**Background**
Fire services and utilities need a folding hexacopter that inspects structures, watches fire scenes and lifts loads to places that ladders can't reach. The operator flies its own aircraft from a van, repairs them in its own workshop and bears the cost of every bent arm and broken blade. About 500 aircraft are needed a year.

**Goals**
- Carry a payload of 30 kg, hung under the middle of the aircraft.
- Run at 52 V, with loaded hover rated at 8 kW.
- Hover for 35 minutes without payload and 12 minutes with all of it, landing with a fifth of the charge left.
- Keep enough lift to come down under power when one motor stops.
- Fold and unfold by hand, without tools.
- Let the workshop change a bent arm, a blade or a leg with hand tools.

**Constraints**
- Take-off mass: 70 kg at most.
- Folded, with its blades on, it must fit a van bay 1,100 x 1,050 x 950 mm high, standing on its own gear.
- With rotors turning it must stay within a clear circle of 3.2 m.
- It flies on two of the operator's existing 14-cell packs, each 52 V, 30 Ah, 230 x 101 x 175 mm and 7.15 kg. The crew change them on site, and they need cooling air.
- It lands at up to 0.5 m/s on hard ground, fully loaded.
- It works outdoors in rain, and stands in the wet between flights.
- The maker builds light machines in plastic and aluminium. It has no carbon-fibre sheet, and its moulding tools have no slides.

---

**1. Loads, taken at 70 kg**

Hover needs 70 x 9.81 = 687 N, or 114 N a rotor. I size each rotor for 250 N at 4,200 rpm. The current limit in section 7 holds it to 233 N on full packs, so six give 1,400 N, twice the weight. If one motor stops and its opposite is idled, four still give 930 N.

Arms and payload bars are still sized for the whole 250 N a rotor. With it, an aircraft of 33 kg with 30 kg of payload would reach 2.4 g, and the payload would feel it.

**2. Rotor circle and arm length**

The rotors stand 930 mm from the centre, so neighbours are also 930 apart. Blades reaching 453 mm leave 24 mm between neighbouring tip circles, and the whole sweeps 2 x (930 + 453) = 2,766 mm.

Filling the 3.2 m circle would put the rotors at about 1,075 mm. That saves power, but an arm folded down would then reach the floor before it was stowed.

With all motors above their arms, flexing tips would pass 24 mm apart. Three stand and three hang instead, which puts neighbouring blade planes 223 mm apart in height.

**3. Folding downward**

Arms that swing sideways lose: the hinges are 380 mm apart, and each arm with its pod reaches 613 mm beyond its hinge, so they would have to be stacked. Folding down uses the height that the landing gear needs anyway. The pivots lie 704 mm up, and the folded pods clear the floor by about 90 mm.

Five arms fold 100 degrees. The left one stops at 87 on an acetal pad, before its blades reach the struts.

**4. A hinge that thrust closes**

The pivot lies 28 mm below the tube's axis, and the two halves meet only above that axis. Thrust therefore presses the faces together. The moment is 250 N x 0.55 m = 138 N m. With contact 28 to 50 mm from the pivot, the faces and the 8 mm pivot bolt carry 2.8 to 4.9 kN; in double shear that is at most 49 MPa.

A latch hook would have to be watched for wear. A threaded collar locks the hinge instead: three turns at a pitch of 8 mm free it, then it slides clear, 42 mm in all. Its lip draws the faces together, and an O-ring keeps it where it is left.

Disc springs press two phenolic washers on the tongue with 3 x 1,270 N = 3.8 kN. I estimate 11.5 N m of friction against 10 N m of arm weight, so an unlocked arm stays put. This is to be tested.

**5. Arms that can be changed**

The inner stub is 7075-T6 tube, 40 x 1.5 mm. At its outer hub bolt the moment is at most 250 x 0.794 = 199 N m, which gives 148 MPa on the section left by the holes. It slides into the hub and is pinned by two sleeved bolts, without adhesive. The fixed hinge half is screwed on.

The outer tube is woven carbon, 40 x 1.5 mm, bonded and pinned in the moving half. It is bought as tube, so the lack of carbon sheet doesn't matter. At the hinge, a glass outer ply, a rubber end ring and a glass-fibre pin keep carbon off aluminium. The pod's aluminium rivet still passes through the carbon and would corrode in the wet; a stainless one, set in sealant, must replace it before release.

**6. Hub without slides**

The hub is moulded in PA6-GF30. Six sockets lie across the mould's opening direction, so each is made of half pipes reached alternately from above and below. Three unbroken ring ribs, 2.2 mm thick, pass the arm moments round the hub, over and under the sockets. Rib stress is estimated at 28 MPa at full thrust, to be tested.

**7. Motor, propeller and current**

- **Torque.** Ideal power at 250 N over 0.645 m² is 3.15 kW. At a propeller efficiency of 0.75 and 440 rad/s that needs 9.5 N m, or 8.9 at the 233 N that the current limit allows. The motor gives 10 at its peak (105 A x 0.095 N m/A), so it drives directly; a reducer would add wear and noise. The efficiency is assumed, so the torque at 233 N is to be measured.
- **Rated torque.** It is 4 N m, and hover at 70 kg needs 4.4.
- **Bearings.** Two 6001 bearings carry the shaft. The lower one, held between shoulder and circlip, takes thrust either way, so one motor serves both standing and hanging pods.
- **Blades.** Each pulls about 3.65 kN at full speed. They pivot on 8 mm shoulder bolts held in two plates: 3,650 / 100 mm² = 36 MPa in shear. Rotation straightens them, and they fold beside the arm.
- **Wiring.** Each arm has a 120 A controller, 6 mm² leads and a plug for 90 A peak; 250 N on full packs would take about 3,150 W / 0.6 / 58.8 V = 89 A, which leaves the plug no margin. No larger plug passes the hinge's 24 mm grommets, so the controllers are set to draw 80 A at most, and the plug is to be tested at that. That leaves 250 x (80 / 89)^(2/3) = 233 N a rotor. Loaded hover takes about 187 A in all, so one pack's 250 A plug could carry it alone. The power board has 0.21 mm of copper on each face for it; a board laid out for 160 A would be 27 A short. At an estimated 0.04 milliohm a face, each loses 187² x 0.00004 = 1.4 W; the board's warmth is to be tested. Leads run inside stub, hinge and tube, with slack for the fold.

**8. Gear, payload bars and packs**

Four leaning struts (20 x 1.5 mm) and two skids, all 7075-T6 tube, put the feet 716 mm apart. Tubes are clamped in cast fittings, so a bent one is replaced alone; welded legs would be scrapped whole.

The payload hangs in slings from two 18 x 1 mm cross bars; there is no hook or release. Each carries up to 360 N: 360 x 405 / 4 over 215 mm³ is 170 MPa. As it stands, a load must be untied under the rotors, and a snagged one holds the aircraft. A remotely released hook that stays shut without power must hang from both bars. Its beam, its release under load and its lead's way past the packs have still to be worked out.

The packs slide in side by side behind a rear door, on acetal runners. Straps draw them down and against foam. Slots and louvres let air through. The panels are 2 mm phenolic laminate and the floor 4 mm; this is less stiff than carbon of the same thickness, but the maker has it.

**What the processes ask of the shapes**

- **Moulded hub, canopy, blades:** draft and even walls. About 6,000 blades a year justify two moulds, one for each hand.
- **Die-cast controller cases and motor bases, 3,000 of each:** draft, and stock where bearings and stator seat.
- **Investment-cast hinges, bells and leg fittings:** A356; only mating faces, bores and screw holes are machined, the hinge's coarse thread stays as cast, and the bell is turned so that it runs true.
- **Extruded pod clamps, collars and nut bars:** one constant section, then bored, slit, turned or drilled.
- **Routed panels and sawn tubes:** flat outlines and plain holes, so a change needs no new mould.

**Building and servicing it**

1. Set the inserts in the hub; fit hinge halves to stubs, then bolt the stubs in.
2. Fit the power board and floor plate.
3. Build each pair of legs flat, bolt it under the hub, then add skids and feet.
4. Build the box, slide it between the legs and screw it to their brackets from outside. Rivet its door on while it is empty.
5. Hang the arms and slide on the collars.
6. Build each motor and controller as a pod. Draw its leads through the arm, clamp it, align it and rivet it.
7. Fit tray, electronics and canopy, then the balanced propellers and packs.

For service, four screws free a propeller; spare ones are supplied whole and balanced. A stub comes out once canopy and tray are off, the arm's leads are unplugged and its two bolts and sleeves are drawn. A broken carbon tube is changed with its bonded hinge half, after the pod's rivet is drilled out.

**Check against the brief**

- **Payload 30 kg:** missed for continuous hover. Thrust (1,400 N against 687) and bars (170 MPa against a yield of about 500) suffice, but the motors' rated torque is short. The design mass is 33 kg empty and 63 loaded, but my tally with wires comes nearer 37 and 67. At 67 kg hover needs 4.2 N m against 4 rated. The motors must be rated for at least 4.4 N m, to hold 70 kg. A stack 2 mm longer should give 4 x 22 / 20 = 4.4, but it moves the blades, and the folded left pair's way past the struts must then be worked out again. Until then, 26 kg less the weight of hook and hoods keeps it at 63, where hover takes nearly all of the 4 N m; that torque must be measured first.
- **Setting loads down out of reach:** missed, for want of the hook.
- **Take-off mass 70 kg:** to be weighed. I estimate 67, and the changes asked for here may add 3 kg at most.
- **52 V:** met, 14 x 3.7 = 51.8 V with the packs in parallel. **8 kW:** missed. At an overall efficiency of 0.6, hover takes 9.1 kW at 67 kg; 8 kW suffices up to about 61. Hover draws 175 A at 67 kg and 187 A at 70, for which the power board is laid out. Reaching 8 kW would take 6 kg out at 67, or 9 at 70; would the buyer accept 187 x 52 = 9.7 kW?
- **Hover times:** to be tested. With 48 of 60 Ah used, 72 A gives 40 minutes empty, and 187 A gives 15 at 70 kg. If the changes add 3 kg, empty hover takes 81 A and lasts 35.5 minutes, with hardly any margin.
- **One motor out:** to be tested. On full packs there is lift enough, 4 x 233 = 930 N at the 80 A limit against 687. At 47.6 V, where it lands by itself, 233 x (47.6 / 58.8)^(2/3) = 202 N a rotor still gives 810, but four motors then hold 70 kg at about 6.5 N m each against 4 rated, so it must come down at once, with heading given up.
- **Van bay:** met, about 980 x 910 x 820 mm with blades.
- **Clear circle:** met, 2.77 m.
- **Folding by hand:** met; against weight and brake an arm is lifted with (10 + 11.5) / 0.55 = 39 N at its motor, and the fluted collar needs no tool. The pivot's friction is to be tested.
- **Repair with hand tools:** met for stubs, legs and blades, since spare propellers come balanced; a carbon tube needs its hinge half too.
- **Existing packs, changed on site:** met for size: side by side they take 202 of the 210 mm between the rails, and 175 of the 179 under the roof bars. The model assumes their QS12 sockets, their handles and a steady 187 / 2 = 94 A from each, which the buyer must confirm; their cooling is to be tested.
- **Landing at 0.5 m/s:** to be tested. It brings 70 x 0.5² / 2 = 9 J, against an estimated 44 J before the struts yield. There are no dampers, so above about 1.1 m/s tubes bend.
- **Rain:** missed at the battery box, to be tested elsewhere. Canopy and controller cases have gaskets, and water drains downward. The battery box is open to rain through its louvres, slots and roof notches, so packs and plugs must stand the wet themselves. Rain hoods must cover these openings and still pass air; the packs' cooling is to be tested with them. Their shape has still to be worked out, since the struts pass 2 mm from the box's upper edges, and door and leads must swing clear.

**Still grounded: load, power and rain**

The model that follows has no hook, no rain hoods, no stainless pod rivets and no stronger motors. Hook, rain hoods, the pods' stainless rivets and the measuring of hover torque at 63 kg hold up its release; the motors hold up only loads that bring it above 63 kg, and the buyer's answer on power those that bring it above 61.

design.py (build123d, millimetres) builds the pieces and their assembly, and ends with product, the parts list, where each made piece names the folder of its shop programs. Its other words: bodies: what moves as one, the first standing still; joins: how the copies of a body hold; joints: a tree, each at 0 in the pose drawn; after: joints that move first; holds_by: the pair that keeps a setting, or hand, or load; stops: copies that meet at the end of a range; cables: drawn only; order: each copy with the way it comes from, and how far; show: about six seconds of the product at work; carries: the load of its use; yearly: how many are made in a year; spec: the ratings, loads, sizes and flows of such a product; drives: what moves each axis; tools: tool points with their payload; balances: it walks, flies, swims or balances. Part 1 of 4:

FILE: design.py
"""Folding hexacopter: nose at +x, battery door at -x, three motors above their arms and three below."""

import math

from build123d import *


# Layout
ARM_Z = 732  # arm axes over the floor
ARM_ANGLES = [30, 90, 150, 210, 270, 330]
HANGS = [False, True, False, True, False, True]  # hanging rotors turn clockwise, standing ones anticlockwise
ROTOR_ANGLES = [100, 83, 94, 82, 92, 95]  # each blade pair from its arm, seen from above
ROTOR_R = 930
FOLD_R = 380
TUBE_D = 40
M3_CLEAR, M4_CLEAR = 3.4, 4.5
SLIP, REAMED_SLIP, CAST_SLIP = 0.1, 0.03, 0.3  # a socket or clamp over its tube
CORED_UNDER = 0.8  # a cored seat is this much under its tube until it is bored
EXTRUDED_UNDER = 0.5  # an extruded seat likewise
LEAD_IN = 0.5
GATE_FLAT = 0.4  # where a round piece is cut off its runner

# Hub; heights count from the arm axes
HUB_R = 165
HUB_CORNERS = [(165, 44.2), (122.4, 118), (64, 132), (32, 165)]  # one quarter of the outline
HUB_TOP, HUB_BOTTOM = 27, -44
HUB_BEVEL_Z, HUB_BEVEL = -32, 8
HUB_WALL, HUB_FLOOR, RIB = 2.9, 3, 1.8
RIB_TOP, RIB_INSET = 35, 7  # the ribs rise into the canopy, inside the gasket
RING_R, RING_RIB = [98, 123, 148], 2.2  # unbroken rings pass the arms' moments round the hub, over and under each socket
SKIN_DRAFT, RIB_DRAFT = 1, 0.6
WEDGE_ROUND, STRIP_ROUND = 0.8, 0.6  # at the roots of all ribs, between the sockets and over and under them; larger ones would make lumps at the crossings
WELL_R, WELL_WALL = 78, 2.8  # twelve-sided well for the power board
SOCKET_OD, SOCKET_STOP_D, STUB_START, SOCKET_STOCK, DRILL_POINT = 46, 36, 84, 0.3, 118
PIPE_LIFT = 1.5  # a half pipe thins toward its flanks, so that it runs into the side walls without a lump
STUB_SEAT_D = TUBE_D  # H11 on the h9 tube: a stub slides in snugly, and out again once its two bolts and sleeves are drawn
STRIP_W, STRIP_WALL = 42, 2.4  # ribbed strip over and under each socket
STUB_BOLT_R, BOLT_POCKET_D, BOLT_SEAT = [110, 136], 14, 23
CRUSH_D, CRUSH_WALL, CRUSH_HOLE, CRUSH_CORE = 6, 0.8, 6.1, 6.2  # sleeves pin the stub, and take the bolts' pull off nylon and tube
POST_D, BOLT_POST_D = 8.6, 10
DECK_POST_R, TRAY_Z = 84, RIB_TOP  # posts of tray and floor plate, joined to the well's wall
CANOPY_POST_R = 153
VENTS, VENT_HOLE = [(107, 14), (128, 22)], 5  # the canopy keeps rain out; the hub breathes and drains downward
LEG_BOLT_X, LEG_BOLT_Y, LEG_BOSS_D, LEG_BOSS_H = 18, [94, 114], 10, 13
GROOVES, GROOVE_PITCH, GROOVE_W, GROOVE_DEPTH, GROOVE_TOP = 9, 10, 3, 1, -16
STATUS_TOP_W, STATUS_LOW_W, STATUS_H = 22, 14, 20
WHIP_X, WHIP_Z, WHIP_HOLE, WHIP_WALL = -98, 5, 6.5, 3.25
INSERT_M3, INSERT_M4 = (4, 6), (5, 8)  # outside, length
CANOPY_WASHER, STUB_WASHER, NUT_WASHER = (3.2, 7, 0.5), (4.3, 9, 0.8), (6.4, 12, 1.6)  # bore, outside, thickness

# Canopy
GASKET_T, GASKET_W, GASKET_SQUEEZE = 3, 6, 1  # closed-cell foam
CANOPY_WALL, CANOPY_DECK, CANOPY_EDGE, CANOPY_DRAFT = 2, 41, 2.5, 1.5
CANOPY_ROUND = CANOPY_WALL / 2  # in all inside corners
CANOPY_HOLE = 4.2  # under the washers; canopy and hub may shrink 1 mm apart between opposite screws
CANOPY_RIM = HUB_TOP + GASKET_T - GASKET_SQUEEZE
TIER_SLOPE = 22
TIERS = [  # half of each tier's plan, the height of its crown, the radius of its dome
    ([(-158, 46), (-87, 67), (0, 77), (70, 69), (158, 41)], 86, 320),
    ([(-140, 40), (-122, 78), (-39, 88), (-24, 104), (56, 109), (70, 40)], 65, 450),
    ([(-38, 30), (40, 108), (104, 112), (146, 43)], 76, 350),
]

# Plates over and under the well
PLATE_T, DECK_R, TRAY_REACH = 2, 95, 132
SIGNAL_HOLE_R = 63
LEAD_X = 17  # plus leads behind the centre, minus leads before it
TRAY_GROMMET, FLOOR_GROMMET, HINGE_GROMMET = (20, 15, 25, 2), (25, 19, 31, 2), (30, 24, 37, 2.2)  # hole, bore, outside, lip
TIE_W, TIE_T, TIE_HEAD = 4.8, 1.3, (8, 5.6, 7.9)  # a tie over each floor grommet takes the pull on the battery leads
STANDOFF_R, STANDOFF_ANGLES, STANDOFF_H, STANDOFF_AF, STANDOFF_TAP = 52, [60, 120, 240, 300], 30, 5.5, 8

# Stubs and hinges; lengths count from the pivot, outward
STUB_WALL, STUB_END = 1.5, -14
BOOT_D, BOOT_L, BOOT_GRIP, BOOT_RIBS = 54, 18, 1, 36
SLEEVE_D, SLEEVE_START, PAD_R, PAD_W = 45, -70, 24.5, 11
SLEEVE_SCREW_X, SLEEVE_SCREW_TURNS, BUTTON_D, BUTTON_H = [-57, -26], [-90, 0, 90], 10, 1
NUT_BAR = (41, 8, 6)  # three inside each stub; the sleeve's screws clamp the stub's wall between bar and sleeve
ABUTMENT, ABUTMENT_RELIEF, MILL_STOCK = 10, 1, 0.5  # the halves meet on milled faces above the tube's axis; below it the moving half stands back
CABLE_BORE, WEB_SETBACK = 37.2, 2.5  # a grommet in a web of each half keeps the leads off the metal and out of the jaws
PIVOT_Z, PIVOT_D, PIVOT_BOLT_L = -28, 8, 45
YOKE_D = 53
YOKE_SIDE = [(-9, -28), (-9, -12), (2, 28), (ABUTMENT, 28), (ABUTMENT, -28)]
CHEEK_R, CHEEK_PLAY, FORK_W, FORK_BACK, FORK_TOP, FORK_CORNER = 12.5, 0.7, 38, -22, -10, 8
FORK_POCKETS, FORK_POCKET_DEPTH = [[(-19.5, -21), (-9.5, -21), (-12.5, -26.5), (-19.5, -26.5)], [(-19.5, -29), (-12.5, -29), (-8.5, -38), (-15, -38), (-19.5, -33.5)]], 3
TONGUE_W, TONGUE_R, TONGUE_END, TONGUE_FACED = 20, 7.5, 20, 9  # its sides are milled round the pivot, for the brake
THRUST_WASHER, BRAKE_WASHER = (8.4, 16, 1.6), (8.4, 16, 1.5)  # bore, outside, thickness
FORK_SEAT = TONGUE_W / 2 + BRAKE_WASHER[2]  # the left cheek's inner face
FORK_GAP = 2 * (FORK_SEAT + CAST_SLIP)
# With the nut tight on the bolt's shoulder, two packs of disc springs, rim to rim, give 0.8 mm and press a hexagonal bush through the right cheek with 3.8 kN.
# Two phenolic washers then brake the tongue with 11.5 N m, more than the 10 of the arm's weight: an unlocked arm stays where it is left.
BUSH_AF, BUSH_L, BUSH_PLAY, BUSH_EDGE = 15, 8.2, 0.05, 0.3
DISC, DISC_CONE, DISC_PACK = (8.2, 20, 1), 0.15, 3  # the discs' cone is 0.55 when free
HEEL_STOP_Z, HEEL_REACH = -26, 12.5
FOLD_RANGE, LEFT_FOLD_RANGE = 100, 87  # a pad stops the left arm before its blades reach the struts
STOP_T, STOP_SCREW_X = 3, -18
LUG_X, LUG_Z, LUG_D, LUG_W, LUG_HOLE = 5.5, 30, 9, 16, 3
HOOD_D, HOOD_EDGE_Z, HOOD_PLAY, HOOD_END, HOOD_BEVEL = 50, -6, 0.4, 60, 6
LOCK_PITCH, LOCK_TURNS, LOCK_START, LOCK_FLANK = 8, 3, 1, 30  # the hood's coarse thread; its start counts from the collar's mouth
RIDGE_H, RIDGE_TOP_W, GROOVE_FLOOR_W, FLANK_GAP = 1.8, 2.7, 3, 0.04
SOCKET_D, SOCKET_END, BOND_GAP, SOCKET_FLOOR = 45, 72, 0.1, 20
# The tube's outer ply is glass, and a rubber ring seals its cut end, so that no carbon touches aluminium; a glass-fibre pin backs up the bond
END_RING, END_RING_GAP, TUBE_PIN_X, TUBE_PIN = (37, 1.5), 1.2, 45, (5, 44.5)
TUBE_START = SOCKET_FLOOR + END_RING_GAP
BELLY_D, BELLY_END = 50, [40, 62]  # the socket thickens under the hood's edge, where the tongue pulls on it
COLLAR_D, COLLAR_START, COLLAR_END, COLLAR_NOSE, COLLAR_NOSE_D = 58, 20.5, 81, [68, 76], 49
COLLAR_WAIST, COLLAR_WAIST_D = [23.5, 29.5], 56.6
COLLAR_PLAY, RELIEF_X, LIP_D = 0.6, [48.5, 61], 40.4  # the lip bears on the socket's end and draws the halves together
COLLAR_RING, RING_X, RING_GROOVE_D, RING_GROOVE_W = (39.5, 2), 78, 43.4, 2.6  # an O-ring on the tube keeps the collar where it is left
FLUTES, FLUTE_R, FLUTE_DEPTH = 30, 1.5, 0.6
COLLAR_TRAVEL = 42
TUBE_L, TUBE_WALL = 555, 1.5

# Pod; sizes count from where the rotor axis crosses the tube, z toward the motor
CLAMP_START, CLAMP_END, CLAMP_D = -46, 44, 44
POD_W, FOOT_TOP, FOOT_T, NECK_W = 62, 23, 3, 26
EAR_W, EAR_END, EAR_SLIT, EAR_BEVEL = 16, -34, 2, 7
SLIT_SAW_D, SLIT_SAW_END = 60, (4.5, -44)  # the slit runs out over the tube and leaves the outer band shut against rain
PINCH_X, PINCH_Z = [-32, -9, 14], -28  # all three lie over the tube; the outer band only carries the lens
BAND_SLITS, BAND_SLIT_W, BAND_SLIT_TOP = [-20, 23], 1.2, 6
RIVET_X, SPARE_RIVET_X, RIVET_HOLE = -7, 10, 3.1
POD_CABLE_X, POD_CABLE_D = 30, 23  # room for the cover's grommet, and a way for the arm's plug
MOTOR_BOLT = 26.5  # half the side of the square of four M4
COVER_T, COVER_SCREW_X = 1.5, -54
CASE_START, CASE_END, CASE_R, CASE_WALL, CASE_DRAFT = -85, 45, 5, 1.6, 2
CASE_Z, CASE_H, CASE_HOOD_H, CASE_HOOD_END, CASE_SEAM = FOOT_TOP + COVER_T, 20.5, 36.5, -59, 0.6
CASE_PADS, CASE_LAND, PILOT_H = (7, 5.5), 1.7, 1.5  # the case stands on a pad round each M4 and M3 screw, metal on metal
CASE_GASKET_T, CASE_GASKET_W, CASE_GASKET_GAP = 1.5, 2.8, 1  # closed-cell foam under the rim, inside the pads
HOOD_DRAIN, COVER_DRAIN, DRAIN_D = (-72, 0), (-70, 23.5), 3  # the lower hole drains the case and lets it breathe; the one that faces the sky is plugged
LEAD_GRIP, SEAL_GRIP = 0.2, 0.4  # the grommets' holes are this much under their leads, and their bodies over their seats
SUPPLY_D, SIGNAL_D, LAMP_LEAD_D, PHASE_D = 5, 3, 2, 4.2
POD_GROMMET_HOLE, POD_GROMMET_FLANGE, POD_GROMMET_BEAD = 16, (22, 2), (17.6, 1.6)
SUPPLY_Y, THIN_LEAD_X, THIN_LEAD_Y = 3.3, 5, 2.1  # the four leads' holes in it
# The winding's three flexible leads pass through vents of the base and a grommet in the case's roof, and end in a keyed plug on the controller
PHASE_ANGLES, PHASE_SLOT_X, PHASE_SLOT, PHASE_FLANGE, PHASE_SPIGOT = [160, 180, 200], -39.5, (40, 13), (2, 4.6), 2.5
PHASE_PLUG, PHASE_TONGUE, PHASE_PLUG_Z, PHASE_PITCH = (10, 28, 8), 8, 12.5, 8.5
ESC_START, ESC_END, ESC_W, ESC_T, ESC_BLOCK_X, ESC_H = -81, 15, 38, 8, 3, 18
LENS_D, LENS_H, LENS_FACE_D, LENS_WALL, LENS_SPIGOT, LENS_FACETS = 46, 19, 32, 2.2, 4, 12
LENS_TAB_W, LENS_TAB_END, LENS_TAB_T = 16, 40, 3.5
LENS_DIMPLE_D, LENS_DIMPLE = 14, 1.2
LENS_SCREW_Y, LENS_SCREW_Z, LENS_SCREW_DEPTH, LENS_HOLE = 4.5, -29, 7, 3.2
LAMP_D, LAMP_T, LAMP_SEAT, LAMP_LEAD = 34.6, 1.6, 2, 4

# Motor; heights count from its mounting face
MOTOR_Z = CASE_Z + CASE_H
BASE_D, BASE_T, BASE_GAP, BASE_FOOT_D = 100, 7, 4, 9  # the base stands on four feet and its tower; air reaches its vents through the gap
STATOR_D, STATOR_BORE, STACK_Z, STACK_H, SLOTS, COIL_END = 96, 66, 12, 20, 36, 4.3
TOOTH_ROOT_R, TOOTH_TIP_R, TOOTH_W = 36, 46.8, 2.8
AIR_GAP, MAGNET_T, POLES = 0.5, 2, 42
BEARING = (12, 28, 8)  # 6001
BEARING_Z, BEARING_LAND, INNER_RING_D = [7, 27], 24, 17.1
BEARING_TOP = BEARING_Z[1] + BEARING[2]
# The lower bearing lies between shoulder and circlip and takes the thrust either way; the upper one slides on a wave washer of 40 N
CIRCLIP_GROOVE, CIRCLIP_T, WAVE_WASHER, WAVE_H = (29.4, 1.3), 1.2, (23, 27.6, 0.3), 1.4
WAVE_Z = BEARING_Z[1] - WAVE_H
BASE_SHOULDER_D, BASE_NOSE_D, BASE_WALL, BASE_WEB, DIE_DRAFT = 69, 32, 2, 8, 1.5
BASE_VENTS, BASE_VENT_R, RIM_VENTS, RIM_VENT_R, VENT_D = 10, 23.5, 12, 41, 10
YOKE_OD, YOKE_Z, YOKE_TOP = 104, 9, 36
YOKE_ID = STATOR_D + 2 * (AIR_GAP + MAGNET_T)
BELL_D, BELL_TOP, BELL_T, BELL_SPIGOT, BELL_WALL = 106, 43, 2, 3.5, 2
BELL_VENTS, BELL_VENT_W, BELL_VENT_TOP = 12, 15, 40.5
VANE_R, VANE_T, VANE_H = 21, 2, 3.5  # radial vanes under the roof pump air out of the vents, either way round
BOSS_D, BOSS_TOP, HUB_NOSE_D = 41, 54, 16.6
PRESS, BEARING_PRESS, YOKE_BOND = 0.04, 0.02, 0.05  # on the diameter; the lower bearing seat is N7, the upper G7
SHAFT_HEAD_D, SHAFT_HEAD_H, SHAFT_SHORT, SHAFT_TAP = 15, 3, 0.3, 13
SPACER_D, RETAINER = 16, (5.3, 15, 1)

# Propeller; heights count from the bell's boss, but BLADE_Z from the motor's mounting face
PROP_BOLT = 11  # half the side of the square of four M4
BLADE_PIVOT_R, ROOT_D, ROOT_T, ROOT_DRAFT = 38, 32, 15, 1  # the eye, between holder and cap, bears twice the pull at full speed
ROOT_LAND, ROOT_SKIN = 6, 1.2  # it keeps its full height until past the bush's flanks
ROOT_RIB_END, ROOT_RIB_OUT, ROOT_RIB_IN = 34, 13.8, [10.8, 9]
ROOT_BUSH_D, FRICTION_WASHER, BOLT_SHIM = 20, (8.4, 16, 1), (8, 14, 1)  # the shim keeps the relief under the bolt's head out of the cap
HOLDER_T, HOLDER_W, HOLDER_BLOCK_D = 4, 30, 41
HOLDER_H = HOLDER_T + ROOT_T + 2 * FRICTION_WASHER[2]
BLADE_Z = BOSS_TOP + HOLDER_T + FRICTION_WASHER[2] + ROOT_T / 2
BLADE_EDGE = 0.9
BLADE = [  # along the blade, leading edge, trailing edge, pitch angle, thickness, how far it is a wing
    (0, 14, -14, 0, 3, 0),
    (12, 14, -14, 0, 3.5, 0),
    (24, 15, -15, 2, 5.6, 0.1),
    (38, 18, -18, 12, 6.3, 0.45),
    (54, 23.5, -27, 17, 6.3, 0.8),
    (74, 27, -36, 19, 6.3, 1),
    (98, 27.5, -40.5, 19, 6.3, 1),
    (126, 26.5, -39.5, 18.5, 6.3, 1),
    (160, 25, -35, 17, 6.3, 1),
    (200, 23, -29.5, 15.5, 6, 1),
    (250, 20.5, -24, 14, 5.3, 1),
    (300, 18.5, -19.5, 12.5, 4.4, 1),
    (350, 16.5, -15, 11, 3.4, 1),
    (390, 15, -12, 10, 2.6, 1),
    (408, 13.5, -11, 10, 2.2, 1),
    (415, 10, -9, 10, 1.9, 1),
]
# Thickness along the chord; lying well forward, it keeps the blade from twisting and puts flutter past 5,200 rpm
WING = [(0.04, 0.66), (0.14, 0.97), (0.3, 0.97), (0.5, 0.64), (0.7, 0.31), (0.86, 0.11), (0.96, 0.03)]
BLADE_RANGE, BLADE_BOLT_L = [-110, 110], 25  # the shoulder ends inside the holder, so the nut sets the friction

# Landing gear
LEG_X, SKID_Y, LEG_LEAN = 65, 358, 20.5
STRUT_D, STRUT_WALL, STRUT_START, STRUT_L = 20, 1.5, 13, 695
SKID_D, SKID_WALL, SKID_L = 18, 2, 580  # with this wall, 63 kg use up 2 of the 5.5 that the tees stand over the floor
BRACE_Z, BRACE_WALL, BRACE_L = 390, 1, 405
FOOT_D, FOOT_L, FOOT_END, FOOT_GRIP, FOOT_RIBS, FOOT_RINGS = 34, 66, 6, 0.4, 12, [11, 20]
FITTING_WALL, FITTING_SLIT, PINCH_W, PINCH_D = 2.5, 2.2, 12, 8.4
TEE_L, TEE_H, TEE_PINCH_Z, TEE_PINCH = 32, 46, 36, 15.5
BRACE_TEE_L, BRACE_SOCKET_L, BRACE_PINCH_Y, BRACE_PINCH = 36, 44, 29, 14.6
BRACKET_Z, BRACKET_L, BRACKET_PINCH, BRACKET_WEB = 505, 38, 9, 4
BRACKET_FOOT, BRACKET_FOOT_Z, BRACKET_BOLT = (46, 4, 42), -18, (17, 14)  # the screws go in from outside, on both sides of the strut
NUT_PLATE = (46, 40, 4)  # inside the side panels
LEG_PLATE, LEG_PLATE_Y, LEG_SOCKET_L, LEG_PINCH, LEG_SLIT_L = (46, 36, 4), 106, 48, [26, 40], 30


def strut_y(z):
    return SKID_Y - (z - FOOT_D / 2) * math.tan(math.radians(LEG_LEAN))


# Battery box
BOX_REAR, BOX_FRONT, BOX_W, BOX_LOW, BOX_TOP = -147, 125, 230, 436, 632
BOX_FLOOR_T, RAIL, PANEL_R = 4, 8, 2
BOX_MID_Z = (BOX_LOW + BOX_TOP) / 2
LOUVRES, LOUVRE_PITCH, LOUVRE_L, LOUVRE_W, LOUVRE_Z = 7, 19.5, 162, 9, 531
SLOT_COLUMNS, SLOT_PITCH, SLOT_W, SLOT_L, SLOT_Z = 9, 27, 6, 51, [569, 502]
RAIL_SIDE_X, RAIL_DECK_X = [-133, -12, 109], [-121, 0, 97]
RAIL_Y, RAIL_Z = BOX_W / 2 - PLATE_T - RAIL / 2, [BOX_LOW + BOX_FLOOR_T + RAIL / 2, BOX_TOP - PLATE_T - RAIL / 2]
RAIL_END_TAP = 8
HINGE_L, HINGE_W, HINGE_T, HINGE_K, HINGE_PIN = 30, 22, 0.9, 3.7, 1.9
HINGE_HOLE_X, HINGE_HOLE_Y, HINGE_RIVET_HOLE = 6.6, 10, 2.6
HINGE_Z, HINGE_SETBACK, DOOR_RANGE = [489, 579], 2, 144  # the panels' edges stand back from the pin and meet at the range's end
DOOR_PIN = (BOX_REAR + PLATE_T + HINGE_K / 2, BOX_W / 2 - PLATE_T - HINGE_K / 2)
LATCH_Y, LATCH_BOSS_D, LATCH_H, LATCH_REACH, LATCH_RING_D, LATCH_WING_T = -96, 14, 7, 20, 14, 3
SPINDLE_D, SPINDLE_FLATS, O_RING, O_RING_GAP = 7.8, 6, (8, 3), 2.4  # the squeezed O-ring holds the latch by friction
CAM_X = PLATE_T + O_RING_GAP + 2 * THRUST_WASHER[2]  # behind the door's face
CAM_T, CAM_W, CAM_REACH, CAM_SLOT_L, CAM_SLOT_W = 2, 12, 20, 22, 3.4  # locked, the cam lies on the slot's lower end
LATCH_RANGE, CAM_FINGER_W, CAM_FINGER_ANGLE = 90, 5, 40  # open, a finger meets the side panel
PACK, PACK_X, PACK_GAP, PAD_T = (230, 101, 175), 5, 3, 3  # the packs slide in side by side, each with 4 to spare in width and in height
RUNNER, RUNNER_X, RUNNER_Y, RUNNER_SCREW_X, RUNNER_RAMP = (226, 10, 6), -107, [-84, -22, 22, 84], [-85, 95], 60  # each rides up onto two acetal pads
RAIL_MITRE, ROOF_BEVEL = 35, (5, 3)  # rails and roof bars are bevelled toward the door
PACK_Y = (PACK[1] + PACK_GAP) / 2
PACK_Z = BOX_LOW + BOX_FLOOR_T + RUNNER[2]
PACK_REAR = PACK_X - PACK[0] / 2
HANDLE, HANDLE_BAR, HANDLE_Z = (30, 16, 104), 8, 64  # on each pack's door end
BUFFER, BUFFER_T, BUFFER_Z = (200, 18), 4, [456, 608]  # the straps press the packs 1 mm into this foam on the front panel
ROOF_BAR, ROOF_BAR_X, ROOF_SCREW_Y = (208, 15, 5), [-82, 90], [-81, -27, 27, 81]  # they keep the packs down
STRAP_W, STRAP_T, STRAP_SLOT, STRAP_Y, STRAP_SPAN, STRAP_ROOF_X = 20, 1.5, 5, 88, 15, -95  # a strap over each pack's upper edge draws it down and forward
PLUG_Z, PACK_PLUG, PACK_TONGUE, PLUG_CUP = 140, (24, 42, 36), (14, 36, 16), 15  # the plugs are drawn toward the open door
PLUG_X = PACK_REAR - PACK_PLUG[0] / 2
NOTCH_W, NOTCH_R, TRIM_T, TRIM_LIP = 34, 8, 1.5, 5  # the leads swing out of the roof's notches with their plug
LEAD_D, PLUG_PITCH, LEAD_BEND, LOOP_Y = 8.5, 20, 26, [72, 82]
LEAD_DIP = 10  # the right pack's minus lead passes this far under its plus lead

# Electronics under the canopy; heights count from the arm axes
BOARD_R, BOARD_T, BOARD_Z = 63, 2, HUB_BOTTOM + STANDOFF_H
XT90_R, XT90_PITCH, XT90 = 36, 10.9, (29, 21, 10.4)
XT90_PLUG_L, XT90_PIN_HOLE = 12, 3.8
LEAD_PITCH, LEAD_HOLE, AUX_X, AUX_PITCH, SENSE_AT = 11, 6.2, 56, 4.6, (55, 11)
CONTROLLER, RECEIVER, RECEIVER_X, MODULE, MODULE_X = (84, 52, 18), (28, 38, 12), -72, (34, 44, 16), 112
MAST_R, SADDLE, SADDLE_TOP, SADDLE_RIVET_R = 233, (50, 20, 7), 25, [202, 213]
MAST_D, MAST_H, MAST_BORE, MAST_STUD, MAST_PLAY = 26, 54, 8, 5, 0.05
MAST_PEG_X, MAST_PEG = -9, (3, 4)  # a peg gives the compass its heading
MAST_NOTCH, MAST_SCREW_Z, MAST_SCREW_L = 0.7, -2.5, 6  # a set screw bears in a notch of the spigot
WHIP_SEAT, WHIP_OUT, WHIP_L, WHIP_D = 2, 28, 172, 11
SMA_D, SMA_PITCH, SMA_FLATS, SMA_NUT_T = 6.35, 0.706, 7.9, 1.8  # 1/4-36

DOWN = (Align.CENTER, Align.CENTER, Align.MAX)
UP = (Align.CENTER, Align.CENTER, Align.MIN)


def tan(degrees):
    return math.tan(math.radians(degrees))


def polar(r, degrees, across=0):
    c, s = math.cos(math.radians(degrees)), math.sin(math.radians(degrees))
    return r * c - across * s, r * s + across * c


def anticlockwise(points):
    area = sum(a[0] * b[1] - b[0] * a[1] for a, b in zip(points, [*points[1:], points[0]]))
    return list(points) if area > 0 else list(points)[::-1]


def outline(points, plane=Plane.XY):
    with BuildSketch(plane) as sketch:
        Polygon(*anticlockwise(points), align=None)
    return sketch.sketch


def corners(face):
    return [((edge @ 0).X, (edge @ 0).Y) for edge in face.outer_wire().order_edges()]


def drawn_in(points, inset):
    """The polygon whose sides lie further in by the inset."""
    ring = [Vector(p) for p in anticlockwise(points)]
    inward = [Vector(0, 0, 1).cross(b - a).normalized() for a, b in zip(ring, [*ring[1:], ring[0]])]
    moved = [p + (m + n) * (inset / (1 + m.dot(n))) for p, m, n in zip(ring, [inward[-1], *inward], inward)]
    return [(p.X, p.Y) for p in moved]


def faceted(rings):
    """A solid with flat facets through like polygons, each given as (height, corners)."""
    rings = [[(x, y, z) for x, y in ring] for z, ring in rings]
    sides = [[a[k - 1], a[k], b[k], b[k - 1]] for a, b in zip(rings, rings[1:]) for k in range(len(a))]
    return Solid(Shell([Face(Wire.make_polygon(side)) for side in [rings[0], *sides, rings[-1]]]))


def tapered(points, start, end, draft):
    """The polygon, drawn from one height to another and narrowing by the draft."""
    return faceted([(start, anticlockwise(points)), (end, drawn_in(points, abs(end - start) * tan(draft)))])


def outer_edges(solid, mouth):
    """The edges that stand out on a pocket's body, and so are inside corners of the piece; those of its mouth (0 below, -1 on top) are left out."""
    return [edge for edge in solid.edges() - solid.edges().group_by(Axis.Z)[mouth] if not edge.is_interior]


def both_sides(half):
    return [*half, *[(x, -y) for x, y in reversed(half)]]


def square(half_side):
    return [(x, y) for x in (-half_side, half_side) for y in (-half_side, half_side)]


def hub_outline():
    return both_sides([*HUB_CORNERS, *[(-x, y) for x, y in reversed(HUB_CORNERS)]])


def twelve_sided(apothem):
    return [polar(apothem / math.cos(math.radians(15)), 15 + 30 * k) for k in range(12)]


def whip_seat(side):
    """Where a radio antenna leaves the hub's wall; its x points out of the wall."""
    (x0, y0), (x1, y1) = HUB_CORNERS[1:3]
    y = y0 + (y1 - y0) * (-WHIP_X - x0) / (x1 - x0)
    return Location((WHIP_X, side * y, WHIP_Z), (0, 0, side * math.degrees(math.atan2(x0 - x1, y0 - y1))))


# ---------------------------------------------------------------- hub and canopy

def hub_form(inset=0, floor=0):
    """The hub's outside, drafted from the arm plane, with the bevel round its underside; with a floor, the room in it."""
    knee, low, top = HUB_BEVEL_Z + floor / 3, HUB_BOTTOM + floor, RIB_TOP if floor else HUB_TOP
    rings = [(low, HUB_BEVEL - knee * tan(SKIN_DRAFT)), (knee, -knee * tan(SKIN_DRAFT)), (0, 0), (top, top * tan(SKIN_DRAFT))]
    return faceted([(z, drawn_in(hub_outline(), inset + more)) for z, more in rings])


def ring_line(r):
    """A ring rib crosses each socket squarely and runs straight on to the next."""
    return [polar(r, angle, side * (STRIP_W + STRIP_WALL) / 2) for angle in ARM_ANGLES for side in (-1, 1)]


def wedge_pockets():
    """The deep pockets between the sockets, open upward: those of the nose and those over a leg."""
    with BuildSketch() as plan:
        add(outline(drawn_in(hub_outline(), HUB_WALL)))
        add(outline([(0, 0), polar(2 * HUB_R, -30), (2 * HUB_R, 2 * HUB_R), (0, 2 * HUB_R)]), mode=Mode.INTERSECT)
        add(outline(twelve_sided(WELL_R + WELL_WALL)), mode=Mode.SUBTRACT)
        for angle in (-30, 30, 90):
            Rectangle(4 * HUB_R, STRIP_W + 2 * STRIP_WALL, angle, mode=Mode.SUBTRACT)
        for r in RING_R[:2]:
            add(outline(drawn_in(ring_line(r), -RING_RIB / 2)) - outline(drawn_in(ring_line(r), RING_RIB / 2)), mode=Mode.SUBTRACT)
        # Over the legs the wall is the outer ring
        nose, reach = ring_line(RING_R[2])[0]
        with Locations((nose, 0)):
            Rectangle(RING_RIB, 2 * reach + RING_RIB, mode=Mode.SUBTRACT)
        # Spokes keep the rings from buckling; two of them carry leg bosses
        Rectangle(2 * nose, RIB, mode=Mode.SUBTRACT)
        with Locations((LEG_X - LEG_BOLT_X, LEG_BOLT_Y[0])):
            Rectangle(HUB_R, RIB, 60, mode=Mode.SUBTRACT)
        # The second ends at the inner ring, and leaves no slender core beside the well
        add(Pos(LEG_X + LEG_BOLT_X, LEG_BOLT_Y[1]) * Rectangle(HUB_R, RIB, 60, mode=Mode.PRIVATE) - outline(ring_line(RING_R[0])), mode=Mode.SUBTRACT)
    with BuildPart() as pockets:
        add([tapered(corners(cell), RIB_TOP, HUB_BOTTOM, RIB_DRAFT) for cell in plan.faces()])
        add(hub_form(HUB_WALL - 0.8, HUB_FLOOR), mode=Mode.INTERSECT)
        with Locations(*[(LEG_X + side * LEG_BOLT_X, y, HUB_BOTTOM) for side in (-1, 1) for y in LEG_BOLT_Y]):
            Cone(LEG_BOSS_D / 2 + 0.3, LEG_BOSS_D / 2, LEG_BOSS_H, align=UP, mode=Mode.SUBTRACT)
        fillet([edge for cell in pockets.solids() for edge in outer_edges(cell, -1)], WEDGE_ROUND)
    return pockets.part


def strip_pockets(way, height):
    """The pockets over (1) or under (-1) a socket that lies along x. Each row of cells has half a pipe for its floor: the inner rows the lower half,
    the outer rows the upper half, so that the mould needs no slides."""
    with BuildSketch() as plan:
        Rectangle(HUB_R - HUB_WALL, STRIP_W, align=(Align.MIN, Align.CENTER))
        add(outline(twelve_sided(WELL_R + WELL_WALL)), mode=Mode.SUBTRACT)
        Rectangle(2 * HUB_R, RIB, mode=Mode.SUBTRACT)
        with Locations(*[(r, 0) for r in RING_R]):
            Rectangle(RING_RIB, STRIP_W, mode=Mode.SUBTRACT)
    bore = TUBE_D / 2 - SOCKET_STOCK
    posts = {r: Pos(r, 0, -TUBE_D / 2) * Cone(d / 2 + (height + TUBE_D / 2) * tan(RIB_DRAFT), d / 2, height + TUBE_D / 2, align=UP)
             for d, places in ((POST_D, [DECK_POST_R, *([CANOPY_POST_R] if way > 0 else [])]), (BOLT_POST_D, STUB_BOLT_R)) for r in places}
    with BuildPart() as pockets:
        for cell in plan.faces():
            on_pipe = (cell.center().X > RING_R[1]) == (way > 0)
            with BuildPart() as pocket:
                add(tapered(corners(cell), height, 0 if on_pipe else -TUBE_D / 2, RIB_DRAFT))
                add([post for r, post in posts.items() if not (on_pipe and r in STUB_BOLT_R)], mode=Mode.SUBTRACT)
                if on_pipe:
                    with BuildSketch(Plane.YZ):
                        with Locations((0, PIPE_LIFT)):
                            Circle(SOCKET_OD / 2 - PIPE_LIFT)
                    extrude(amount=HUB_R, mode=Mode.SUBTRACT)
                    fillet(pocket.edges() - pocket.edges().group_by(Axis.Z)[-1], STRIP_ROUND)
                    # On a pipe, a bolt's post is only a low pad
                    add([posts[r] for r in STUB_BOLT_R], mode=Mode.SUBTRACT)
                else:
                    fillet(pocket.edges().filter_by(lambda edge: abs((edge % 0.5).Z) > 0.9), STRIP_ROUND)
                    # The pipe's inside runs out into the side walls on a slope
                    with BuildSketch(Plane.YZ):
                        Circle(bore)
                        add(outline([(-bore, 0), (bore, 0), (bore + height / 2, height), (-bore - height / 2, height)]))
                    extrude(amount=HUB_R, mode=Mode.INTERSECT)
        with Locations(*[(r, 0, BOLT_SEAT) for r in STUB_BOLT_R]):
            Cone(BOLT_POCKET_D / 2 - 0.3, BOLT_POCKET_D / 2, height - BOLT_SEAT, align=UP)
            Cone(CRUSH_CORE / 2 - 0.2, CRUSH_CORE / 2, BOLT_SEAT, align=DOWN)
        # Cored holes for the inserts
        for r, low, top in [(DECK_POST_R, 0, TRAY_Z), (CANOPY_POST_R, SOCKET_OD / 2, CANOPY_DECK - CANOPY_WALL)] if way > 0 else [(DECK_POST_R, 0, height)]:
            with Locations((r, 0, low)):
                Cone(INSERT_M3[0] / 2 + 0.02 - (top - low) * tan(RIB_DRAFT), INSERT_M3[0] / 2 + 0.02, top - low, align=UP)
    return pockets.part


def make_hub(machined=True):
    """One quarter, mirrored twice."""
    strips = [strip_pockets(1, RIB_TOP), Rot(180, 0, 0) * strip_pockets(-1, -HUB_BOTTOM)]
    arms = [Rot(0, 0, angle) for angle in ARM_ANGLES[:2]]
    with BuildPart() as hub:
        add(hub_form())
        add(tapered(drawn_in(hub_outline(), RIB_INSET), HUB_TOP, RIB_TOP, SKIN_DRAFT))
        with Locations(*[arm * Pos(CANOPY_POST_R, 0, RIB_TOP) for arm in arms]):
            rise = CANOPY_DECK - CANOPY_WALL - RIB_TOP
            Cone(POST_D / 2, POST_D / 2 - rise * tan(RIB_DRAFT), rise, align=UP)
        Box(2 * HUB_R, 2 * HUB_R, 2 * HUB_R, align=(Align.MIN, Align.MIN, Align.CENTER), mode=Mode.INTERSECT)
        # The well
        add(faceted([(z, twelve_sided(WELL_R + abs(z) * tan(RIB_DRAFT))) for z in (HUB_BOTTOM, 0, RIB_TOP)]), mode=Mode.SUBTRACT)
        # Grooves low in the end wall
        with BuildSketch(Plane.XY.offset(HUB_BOTTOM)):
            with Locations((HUB_R, 0)), GridLocations(0, GROOVE_PITCH, 1, GROOVES):
                Rectangle(2 * (GROOVE_DEPTH + 0.8), GROOVE_W + 0.8)
        extrude(amount=GROOVE_TOP - HUB_BOTTOM, taper=SKIN_DRAFT, mode=Mode.SUBTRACT)
        with Locations(*[(x, y, HUB_BOTTOM) for x, y in leg_bolts() if x > 0 < y]):
            Cylinder(INSERT_M4[0] / 2, LEG_BOSS_H - HUB_FLOOR, align=UP, mode=Mode.SUBTRACT)
        add([wedge_pockets(), *[arm * strip for arm in arms for strip in strips]], mode=Mode.SUBTRACT)
        if machined:
            with Locations(*[arm * Location((STUB_START, 0, 0), (0, 90, 0)) for arm in arms]):
                Cylinder(STUB_SEAT_D / 2, HUB_R, align=UP, mode=Mode.SUBTRACT)
                Cone(STUB_SEAT_D / 4, STUB_SEAT_D / 2, STUB_SEAT_D / 4 / tan(DRILL_POINT / 2), align=DOWN, mode=Mode.SUBTRACT)
                Cylinder(SOCKET_STOP_D / 2, STUB_START - WELL_R + 2, align=DOWN, mode=Mode.SUBTRACT)
            with Locations(*[arm * Location((HUB_R, 0, 0), (0, 90, 0)) for arm in arms]):
                Cone(STUB_SEAT_D / 2, STUB_SEAT_D / 2 + 2 * LEAD_IN, 2 * LEAD_IN, align=DOWN, mode=Mode.SUBTRACT)
            with Locations(*[(x, y, HUB_BOTTOM) for x, y in VENTS]):
                Cylinder(VENT_HOLE / 2, 2 * HUB_FLOOR, align=UP, mode=Mode.SUBTRACT)
        mirror(about=Plane.YZ)
        with BuildPart(mode=Mode.SUBTRACT):
            extrude(outline(status_window(), Plane.YZ.offset(-HUB_R - 1)), 2 * HUB_WALL)
            if machined:
                with Locations(whip_seat(1) * Rot(0, 90, 0)):
                    Cylinder(WHIP_HOLE / 2, 4 * HUB_WALL)
        mirror(about=Plane.XZ)
    return hub.part


def leg_bolts():
    return [(end * LEG_X + dx, side * y) for end in (-1, 1) for side in (1, -1) for dx in (-LEG_BOLT_X, LEG_BOLT_X) for y in LEG_BOLT_Y]


def status_window(play=0):
    top, low = STATUS_TOP_W / 2 - play, STATUS_LOW_W / 2 - play
    return [(-top, HUB_TOP), (-low, HUB_TOP - STATUS_H + play), (low, HUB_TOP - STATUS_H + play), (top, HUB_TOP)]


def canopy_form(wall=0):
    """The canopy's deck with its three domed tiers; with the canopy's wall, the room under it."""
    knee, deck, foot = CANOPY_DECK - CANOPY_EDGE - wall * 0.4, CANOPY_DECK - wall, CANOPY_DECK - 2 * CANOPY_WALL
    lean = (knee - CANOPY_RIM) * tan(CANOPY_DRAFT)
    with BuildPart() as form:
        add(faceted([(z, drawn_in(hub_outline(), wall + more)) for z, more in ((CANOPY_RIM, 0), (knee, lean), (deck, lean + deck - knee))]))
        if wall == CANOPY_WALL:
            fillet(form.edges() - form.edges().group_by(Axis.Z)[0], CANOPY_ROUND)
        for half, crown, radius in TIERS:
            with BuildPart() as tier:
                add(tapered(drawn_in(both_sides(half), wall / math.cos(math.radians(TIER_SLOPE))), foot, crown + 1, TIER_SLOPE))
                with Locations((0, 0, crown - radius)):
                    Sphere(radius - wall, rotation=(0, 90, 0), mode=Mode.INTERSECT)
                if wall == CANOPY_WALL:
                    fillet(outer_edges(tier.part, 0), CANOPY_ROUND)
        if not wall:
            fillet([edge for edge in form.edges() if edge.is_interior and edge.center().Z > deck - CANOPY_ROUND / 2], CANOPY_ROUND)
    return form.part


def make_canopy():
    with BuildPart() as canopy:
        add(canopy_form())
        add(canopy_form(CANOPY_WALL), mode=Mode.SUBTRACT)
        with Locations((0, 0, CANOPY_DECK)), PolarLocations(CANOPY_POST_R, 6, ARM_ANGLES[0]):
            Cylinder(CANOPY_HOLE / 2, 3 * CANOPY_WALL, mode=Mode.SUBTRACT)
    return canopy.part


def make_gasket():
    with BuildPart() as gasket:
        extrude(outline(drawn_in(hub_outline(), 0.3)), GASKET_T)
        extrude(outline(drawn_in(hub_outline(), 0.3 + GASKET_W)), GASKET_T, mode=Mode.SUBTRACT)
    return gasket.part


def deck_plan(reach=DECK_R):
    with BuildSketch() as plan:
        add(outline(twelve_sided(DECK_R)))
        Rectangle(2 * reach, 2 * DECK_R * tan(15))
        fillet(plan.vertices(), 10)
        with PolarLocations(DECK_POST_R, 6, ARM_ANGLES[0]):
            Circle(M3_CLEAR / 2, mode=Mode.SUBTRACT)
    return plan.sketch


def make_floor_plate():
    with BuildPart() as plate:
        extrude(deck_plan(), PLATE_T)
        with Locations((-LEAD_X, 0), (LEAD_X, 0)):
            Hole(FLOOR_GROMMET[0] / 2)
        with Locations(*[polar(STANDOFF_R, angle) for angle in STANDOFF_ANGLES]):
            Hole(M3_CLEAR / 2)
    return plate.part


def tray_holes():
    """One over each arm, and one toward the nose."""
    return [polar(SIGNAL_HOLE_R, angle) for angle in [*ARM_ANGLES, 0]]


def make_tray():
    with BuildPart() as tray:
        extrude(deck_plan(TRAY_REACH), PLATE_T)
        with Locations(*tray_holes()):
            Hole(TRAY_GROMMET[0] / 2)
    return tray.part


def make_damper():
    with BuildPart() as pad:
        with BuildSketch():
            RectangleRounded(CONTROLLER[0] - 4, CONTROLLER[1] - 4, 4)
        extrude(amount=PAD_T)
    return pad.part


def make_power_board():
    with BuildPart() as board:
        extrude(outline(twelve_sided(BOARD_R)), BOARD_T)
        with Locations(*[polar(STANDOFF_R, angle) for angle in STANDOFF_ANGLES]):
            Hole(3.2 / 2)
        with GridLocations(2 * LEAD_X, LEAD_PITCH, 2, 2):
            Hole(LEAD_HOLE / 2)
        with PolarLocations(XT90_R, 6, ARM_ANGLES[0]), GridLocations(0, XT90_PITCH, 1, 2):
            Hole(XT90_PIN_HOLE / 2)
    return board.part


# ---------------------------------------------------------------- stubs and folding joints

def stub_screws():
    """Seats of the six screws that clamp a fixed hinge half on its stub; z points out of the pad."""
    return [Rot(turn, 0, 0) * Pos(x, 0, PAD_R) for x in SLEEVE_SCREW_X for turn in SLEEVE_SCREW_TURNS]


def make_stub(mast=False):
    """Along x, from its inner end."""
    with BuildPart() as stub:
        with BuildSketch(Plane.YZ):
            Circle(TUBE_D / 2)
            Circle(TUBE_D / 2 - STUB_WALL, mode=Mode.SUBTRACT)
        extrude(amount=FOLD_R + STUB_END - STUB_START)
        with Locations(*[(r - STUB_START, 0, 0) for r in STUB_BOLT_R]):
            Hole(CRUSH_HOLE / 2)
        with Locations(*[Pos(FOLD_R - STUB_START, 0, 0) * seat for seat in stub_screws()]):
            Cylinder(M4_CLEAR / 2, 10, align=DOWN, mode=Mode.SUBTRACT)
        if mast:
            with Locations(*[(r - STUB_START, 0, 0) for r in SADDLE_RIVET_R]):
                Cylinder(RIVET_HOLE / 2, TUBE_D, align=UP, mode=Mode.SUBTRACT)
            with Locations((MAST_R - STUB_START, 0, 0)):
                Cylinder(MAST_BORE / 2, TUBE_D, align=UP, mode=Mode.SUBTRACT)
    return stub.part

def make_mast_stub():
    return make_stub(mast=True)


def nut_bar_section():
    """Its back fits the stub's bore."""
    bore = TUBE_D / 2 - STUB_WALL
    with BuildSketch() as section:
        with Locations((0, bore)):
            Rectangle(*NUT_BAR[1:], align=(Align.CENTER, Align.MAX))
        Circle(bore, mode=Mode.INTERSECT)
        fillet(section.vertices(), 0.5)
    return section.sketch


def make_nut_bar():
    """Same origin as the fixed hinge half."""
    with BuildPart() as bar:
        with BuildSketch(Plane.YZ.offset(sum(SLEEVE_SCREW_X) / 2)):
            add(nut_bar_section())
        extrude(amount=NUT_BAR[0] / 2, both=True)
        with Locations(*[(x, 0, TUBE_D / 2) for x in SLEEVE_SCREW_X]):
            Hole(4 / 2, TUBE_D / 2)  # M4
    return bar.part


def make_crush_sleeve():
    return make_tube(CRUSH_D, CRUSH_WALL, 2 * BOLT_SEAT)


def make_socket_collar():
    with BuildPart() as boot:
        with BuildSketch():
            Circle(BOOT_D / 2)
            with PolarLocations(BOOT_D / 2 + 0.4, BOOT_RIBS):
                Circle(1.2, mode=Mode.SUBTRACT)
        extrude(amount=BOOT_L - 3)
        with Locations((0, 0, BOOT_L - 3)):
            Cone(BOOT_D / 2 - 1, BOOT_D / 2 - 3.5, 3, align=UP)
        Hole((TUBE_D - BOOT_GRIP) / 2)
    return boot.part


def lock_helix(low, high, tip_w, start, turns):
    """Turns of the lock's right-handed thread about z, between two radii; its section is narrowest at the outer one."""
    foot_w = tip_w + 2 * (high - low) * tan(LOCK_FLANK)
    with BuildPart() as turn:
        sweep(outline([(low, -foot_w / 2), (high, -tip_w / 2), (high, tip_w / 2), (low, foot_w / 2)], Plane.XZ), Helix(LOCK_PITCH, LOCK_PITCH, low), is_frenet=True)
    return [Pos(0, 0, start + k * LOCK_PITCH) * turn.part for k in range(turns)]


def make_hood():
    """Half a threaded sleeve, open underneath."""
    r = HOOD_D / 2
    with BuildPart() as hood:
        revolve(outline([(ABUTMENT, 0), (ABUTMENT, r), (HOOD_END - 2 * LEAD_IN, r), (HOOD_END, r - LEAD_IN), (HOOD_END, 0)]), Axis.X)
        with Locations(Location((COLLAR_START, 0, 0), (0, 90, 0))):
            add(lock_helix(r - 0.5, r + RIDGE_H, RIDGE_TOP_W, LOCK_START, LOCK_TURNS))
        with BuildSketch(Plane.YZ):
            Circle(SOCKET_D / 2 + HOOD_PLAY)
            Rectangle(SOCKET_D + 2 * HOOD_PLAY, SOCKET_D, align=(Align.CENTER, Align.MAX))
            with Locations((0, HOOD_EDGE_Z)):
                Rectangle(2 * SOCKET_D, SOCKET_D, align=(Align.CENTER, Align.MAX))
        extrude(amount=HOOD_END, mode=Mode.SUBTRACT)
        corner = [(HOOD_END - HOOD_BEVEL, HOOD_EDGE_Z), (HOOD_END, HOOD_EDGE_Z), (HOOD_END, HOOD_EDGE_Z + HOOD_BEVEL)]
        extrude(outline(corner, Plane.XZ), HOOD_D, both=True, mode=Mode.SUBTRACT)
    return hood.part


def make_fixed_half(machined=True):
    """Sleeve, fork and hood; the origin lies on the tube's axis over the pivot."""
    hood, low = make_hood(), PIVOT_Z - CHEEK_R
    with BuildPart() as half:
        with BuildSketch(Plane.YZ):
            Circle(YOKE_D / 2)
        extrude(amount=YOKE_D, both=True)
        extrude(outline(YOKE_SIDE, Plane.XZ), YOKE_D, both=True, mode=Mode.INTERSECT)
        with BuildSketch(Plane.YZ.offset(SLEEVE_START)):
            Circle(SLEEVE_D / 2)
            Rectangle(2 * PAD_R, PAD_W)
            Rectangle(PAD_W, PAD_R, align=(Align.CENTER, Align.MIN))
        extrude(amount=ABUTMENT - SLEEVE_START)
        with Locations(Location((sum(SLEEVE_SCREW_X) / 2, 0, 0), (90, 0, 0))):
            Cylinder(BUTTON_D / 2, 2 * (PAD_R + BUTTON_H))
        # Fork: a ribbed block, with the pad that the tongue's heel meets
        with BuildSketch(Plane.XZ) as block:
            add(outline([(0, low), (FORK_BACK, low), (FORK_BACK, FORK_TOP), (ABUTMENT, FORK_TOP), (ABUTMENT, PIVOT_Z)]))
            fillet(block.vertices().group_by(Axis.X)[0].sort_by(Axis.Y)[0], FORK_CORNER)
            with Locations((0, PIVOT_Z)):
                Circle(CHEEK_R)
        extrude(amount=FORK_W / 2, both=True)
        for side in (1, -1):
            with BuildSketch(Plane.XZ.offset(side * FORK_W / 2)) as pockets:
                add([outline(pocket) for pocket in FORK_POCKETS])
                fillet(pockets.vertices(), 1)
            extrude(amount=-side * FORK_POCKET_DEPTH, mode=Mode.SUBTRACT)
        # Lug on top
        with BuildSketch(Plane.XZ):
            with Locations((LUG_X, LUG_Z)):
                Circle(LUG_D / 2)
                Rectangle(LUG_D, LUG_D, align=(Align.CENTER, Align.MAX))
        extrude(amount=LUG_W / 2, both=True)
        add(hood)
        if not machined:
            with BuildSketch(Plane.YZ.offset(ABUTMENT)):
                Circle(HOOD_D / 2 - 1)
                with Locations((0, HOOD_EDGE_Z / 2)):
                    Rectangle(HOOD_D, HOOD_D, align=(Align.CENTER, Align.MAX), mode=Mode.SUBTRACT)
            extrude(amount=MILL_STOCK)
        revolve(outline(fixed_half_bore(0 if machined else 0.4)), Axis.X, mode=Mode.SUBTRACT)
        extrude(outline(fork_slot(), Plane.XZ.offset(-FORK_SEAT)), FORK_GAP, mode=Mode.SUBTRACT)
        with Locations(Location((0, 0, PIVOT_Z), (90, 0, 0))):
            Cylinder(BUSH_AF / 2 - 1, FORK_W / 2, align=UP, mode=Mode.SUBTRACT)
            if machined:
                Cylinder(PIVOT_D / 2, FORK_W / 2, align=DOWN, mode=Mode.SUBTRACT)
        if machined:
            with BuildSketch(Plane.XZ):
                with Locations((0, PIVOT_Z)):
                    RegularPolygon((BUSH_AF + BUSH_PLAY) / 2, 6, major_radius=False)
            extrude(amount=FORK_W / 2, mode=Mode.SUBTRACT)
            with Locations(Location((LUG_X, 0, LUG_Z), (90, 0, 0))):
                Cylinder(LUG_HOLE / 2, LUG_W, mode=Mode.SUBTRACT)
            with Locations(*stub_screws()):
                Cylinder(M4_CLEAR / 2, 10, align=DOWN, mode=Mode.SUBTRACT)
            with Locations((STOP_SCREW_X, 0, HEEL_STOP_Z)):
                Cylinder(3 / 2, 10, align=UP, mode=Mode.SUBTRACT)  # M3
    return half.part


def grommet_web(way):
    """(along the arm, radius) from the abutment inward (-1) or outward (1), round the web."""
    near, far, bore, hole = ABUTMENT + way * WEB_SETBACK, ABUTMENT + way * (WEB_SETBACK + PLATE_T), CABLE_BORE / 2, HINGE_GROMMET[0] / 2
    return [(ABUTMENT, bore), (near, bore), (near, hole), (far, hole), (far, bore)]


def fixed_half_bore(stock):
    r = (TUBE_D + SLIP) / 2
    return [(SLEEVE_START, 0), (SLEEVE_START, r + LEAD_IN), (SLEEVE_START + LEAD_IN + stock, r - stock), (STUB_END, r - stock), (STUB_END, CABLE_BORE / 2),
            *grommet_web(-1)[:0:-1], (ABUTMENT + 1, CABLE_BORE / 2), (ABUTMENT + 1, 0)]


def fork_slot():
    roof, back = PIVOT_Z + TONGUE_R + 0.5, -TONGUE_R - 0.5
    return [(CHEEK_R, roof), (back + 3, roof), (back, HEEL_STOP_Z), (FORK_BACK, HEEL_STOP_Z), (FORK_BACK, 2 * PIVOT_Z), (CHEEK_R, 2 * PIVOT_Z)]


def heel_face(reach, fold):
    """(x, z) of the heel's face at that reach from the pivot, with the arm folded so far."""
    x, z = polar(-reach, FOLD_RANGE - fold, HEEL_STOP_Z - PIVOT_Z)
    return x, PIVOT_Z + z


def fold_stop_section():
    near, low = heel_face(TONGUE_R + 1, LEFT_FOLD_RANGE), HEEL_STOP_Z - STOP_T
    return [(near[0], HEEL_STOP_Z), near, (near[0] - (near[1] - low) / tan(FOLD_RANGE - LEFT_FOLD_RANGE), low), (FORK_BACK, low), (FORK_BACK, HEEL_STOP_Z)]


def make_fold_stop():
    """A bevelled pad under the left hinge's heel stop; same origin as the fixed half."""
    with BuildPart() as stop:
        extrude(outline(fold_stop_section(), Plane.XZ), FORK_SEAT - SLIP, both=True)
        with Locations((STOP_SCREW_X, 0, HEEL_STOP_Z)):
            Hole(M3_CLEAR / 2)
    return stop.part


def bush_lead_in():
    """(r, z) of the cone that breaks the hexagon's corners."""
    return [(BUSH_AF / 2 + BUSH_EDGE, 0), (BUSH_AF / 2 + BUSH_EDGE + BUSH_L, BUSH_L)]


def make_pivot_bush():
    """It slides in the cheek and can't turn."""
    with BuildPart() as bush:
        with BuildSketch():
            RegularPolygon(BUSH_AF / 2, 6, major_radius=False)
        extrude(amount=BUSH_L)
        revolve(outline([(0, 0), *bush_lead_in(), (0, BUSH_L)], Plane.XZ), mode=Mode.INTERSECT)
        Hole(PIVOT_D / 2)
    return bush.part


def socket_inside(stock=0):
    r = TUBE_D / 2 + BOND_GAP - stock
    return [*grommet_web(1), (SOCKET_FLOOR + stock, CABLE_BORE / 2), (SOCKET_FLOOR + stock, r), *([(SOCKET_END + stock, r)] if stock else [(SOCKET_END - 0.3, r), (SOCKET_END, r + 0.3)])]


def make_moving_half(machined=True):
    """The socket of the carbon tube, with its belly and tongue; same origin as the fixed half."""
    stock, roof, r, belly = 0 if machined else MILL_STOCK, PIVOT_Z + TONGUE_R, SOCKET_D / 2, BELLY_D / 2
    face, relief = ABUTMENT - stock, ABUTMENT + ABUTMENT_RELIEF
    heel = [heel_face(reach, 0) for reach in (TONGUE_R / 2, HEEL_REACH)]
    with BuildPart() as half:
        revolve(outline([(ABUTMENT, 0), (ABUTMENT, belly), (BELLY_END[0], belly), (BELLY_END[1], r), (BELLY_END[1], 0)]), Axis.X)
        split(bisect_by=Plane.XY.offset(HOOD_EDGE_Z - 1), keep=Keep.BOTTOM)
        with Locations(Location((0, 0, PIVOT_Z), (90, 0, 0))):
            Cylinder(CHEEK_R + CHEEK_PLAY, BELLY_D, mode=Mode.SUBTRACT)
        revolve(outline([(face, 0), (face, r), (SOCKET_END - LEAD_IN, r), (SOCKET_END + stock, r - LEAD_IN - stock), (SOCKET_END + stock, 0)]), Axis.X)
        Box(2 * relief, 2 * BELLY_D, BELLY_D, align=DOWN, mode=Mode.SUBTRACT)
        with BuildSketch(Plane.XZ):
            with Locations((0, PIVOT_Z)):
                Circle(TONGUE_R)
            add(outline([(0, roof), *heel, (heel[1][0] + 4, heel[1][1]), (TONGUE_END, 0.5 - belly), (TONGUE_END, roof + 2), (relief, roof + 2), (relief, roof)]))
        extrude(amount=TONGUE_W / 2 + MILL_STOCK, both=True)
        revolve(outline([(face, 0), (face, CABLE_BORE / 2), *socket_inside(stock)[1:], (SOCKET_END + stock, 0)]), Axis.X, mode=Mode.SUBTRACT)
        if machined:
            with Locations((0, 0, PIVOT_Z)), GridLocations(0, TONGUE_W + 2 * MILL_STOCK, 1, 2):
                Box(2 * TONGUE_FACED, 2 * MILL_STOCK, 4 * TONGUE_R, mode=Mode.SUBTRACT)
            with Locations(Location((0, 0, PIVOT_Z), (90, 0, 0))):
                Cylinder(PIVOT_D / 2, YOKE_D, mode=Mode.SUBTRACT)
            with Locations(Location((TUBE_PIN_X, 0, 0), (90, 0, 0))):
                Cylinder(TUBE_PIN[0] / 2, BELLY_D, mode=Mode.SUBTRACT)
    return half.part


def collar_section():
    with BuildSketch() as section:
        Circle(COLLAR_D / 2)
        with PolarLocations(COLLAR_D / 2 + FLUTE_R - FLUTE_DEPTH, FLUTES):
            Circle(FLUTE_R, mode=Mode.SUBTRACT)
    return section.sketch


def collar_bore():
    """(r, z) from the mouth inward: the thread's core over the hood, the pilot on the socket, the lip round the tube."""
    core, pilot = (HOOD_D + COLLAR_PLAY) / 2, (SOCKET_D + COLLAR_PLAY) / 2
    steps = [(core + LEAD_IN, COLLAR_START), (core, COLLAR_START + LEAD_IN), (core, RELIEF_X[1] + 1), (pilot, RELIEF_X[1] + 1 + core - pilot), (pilot, SOCKET_END),
             (LIP_D / 2 + LEAD_IN, SOCKET_END), (LIP_D / 2, SOCKET_END + LEAD_IN), (LIP_D / 2, COLLAR_END)]
    return [(r, z - COLLAR_START) for r, z in steps]


def collar_thread():
    """Radius and start of the collar's groove; screwed home, it bears on the flanks that face the hub."""
    floor = (HOOD_D + COLLAR_PLAY) / 2 + RIDGE_H
    return floor, LOCK_START + (GROOVE_FLOOR_W - RIDGE_TOP_W) / 2 + COLLAR_PLAY / 2 * tan(LOCK_FLANK) - FLANK_GAP


def collar_grooves():
    """(diameter, from, to) of the thread's relief and of the O-ring's groove."""
    ring = RING_X - RING_GROOVE_W / 2 - COLLAR_START
    return [(2 * collar_thread()[0] + 0.2, *(x - COLLAR_START for x in RELIEF_X)), (RING_GROOVE_D, ring, ring + RING_GROOVE_W)]


def make_lock_collar():
    """Along z, from its mouth."""
    length, (nose, lip), (rim, barrel) = COLLAR_END - COLLAR_START, *([x - COLLAR_START for x in pair] for pair in (COLLAR_NOSE, COLLAR_WAIST))
    floor, start = collar_thread()
    with BuildPart() as collar:
        extrude(collar_section(), length)
        revolve(outline([(COLLAR_NOSE_D / 2, length), (COLLAR_NOSE_D / 2, lip), (COLLAR_D / 2, nose), (COLLAR_D, nose), (COLLAR_D, length)], Plane.XZ), mode=Mode.SUBTRACT)
        revolve(outline([(COLLAR_WAIST_D / 2, rim), (COLLAR_D, rim), (COLLAR_D, barrel), (COLLAR_WAIST_D / 2, barrel)], Plane.XZ), mode=Mode.SUBTRACT)
        revolve(outline([(0, 0), *collar_bore(), (0, length)], Plane.XZ), mode=Mode.SUBTRACT)
        for d, near, far in collar_grooves():
            with Locations((0, 0, near)):
                Cylinder(d / 2, far - near, align=UP, mode=Mode.SUBTRACT)
        for turn in lock_helix(HOOD_D / 2, floor, GROOVE_FLOOR_W, start - LOCK_PITCH, LOCK_TURNS + 2):
            add(turn, mode=Mode.SUBTRACT)
    return collar.part
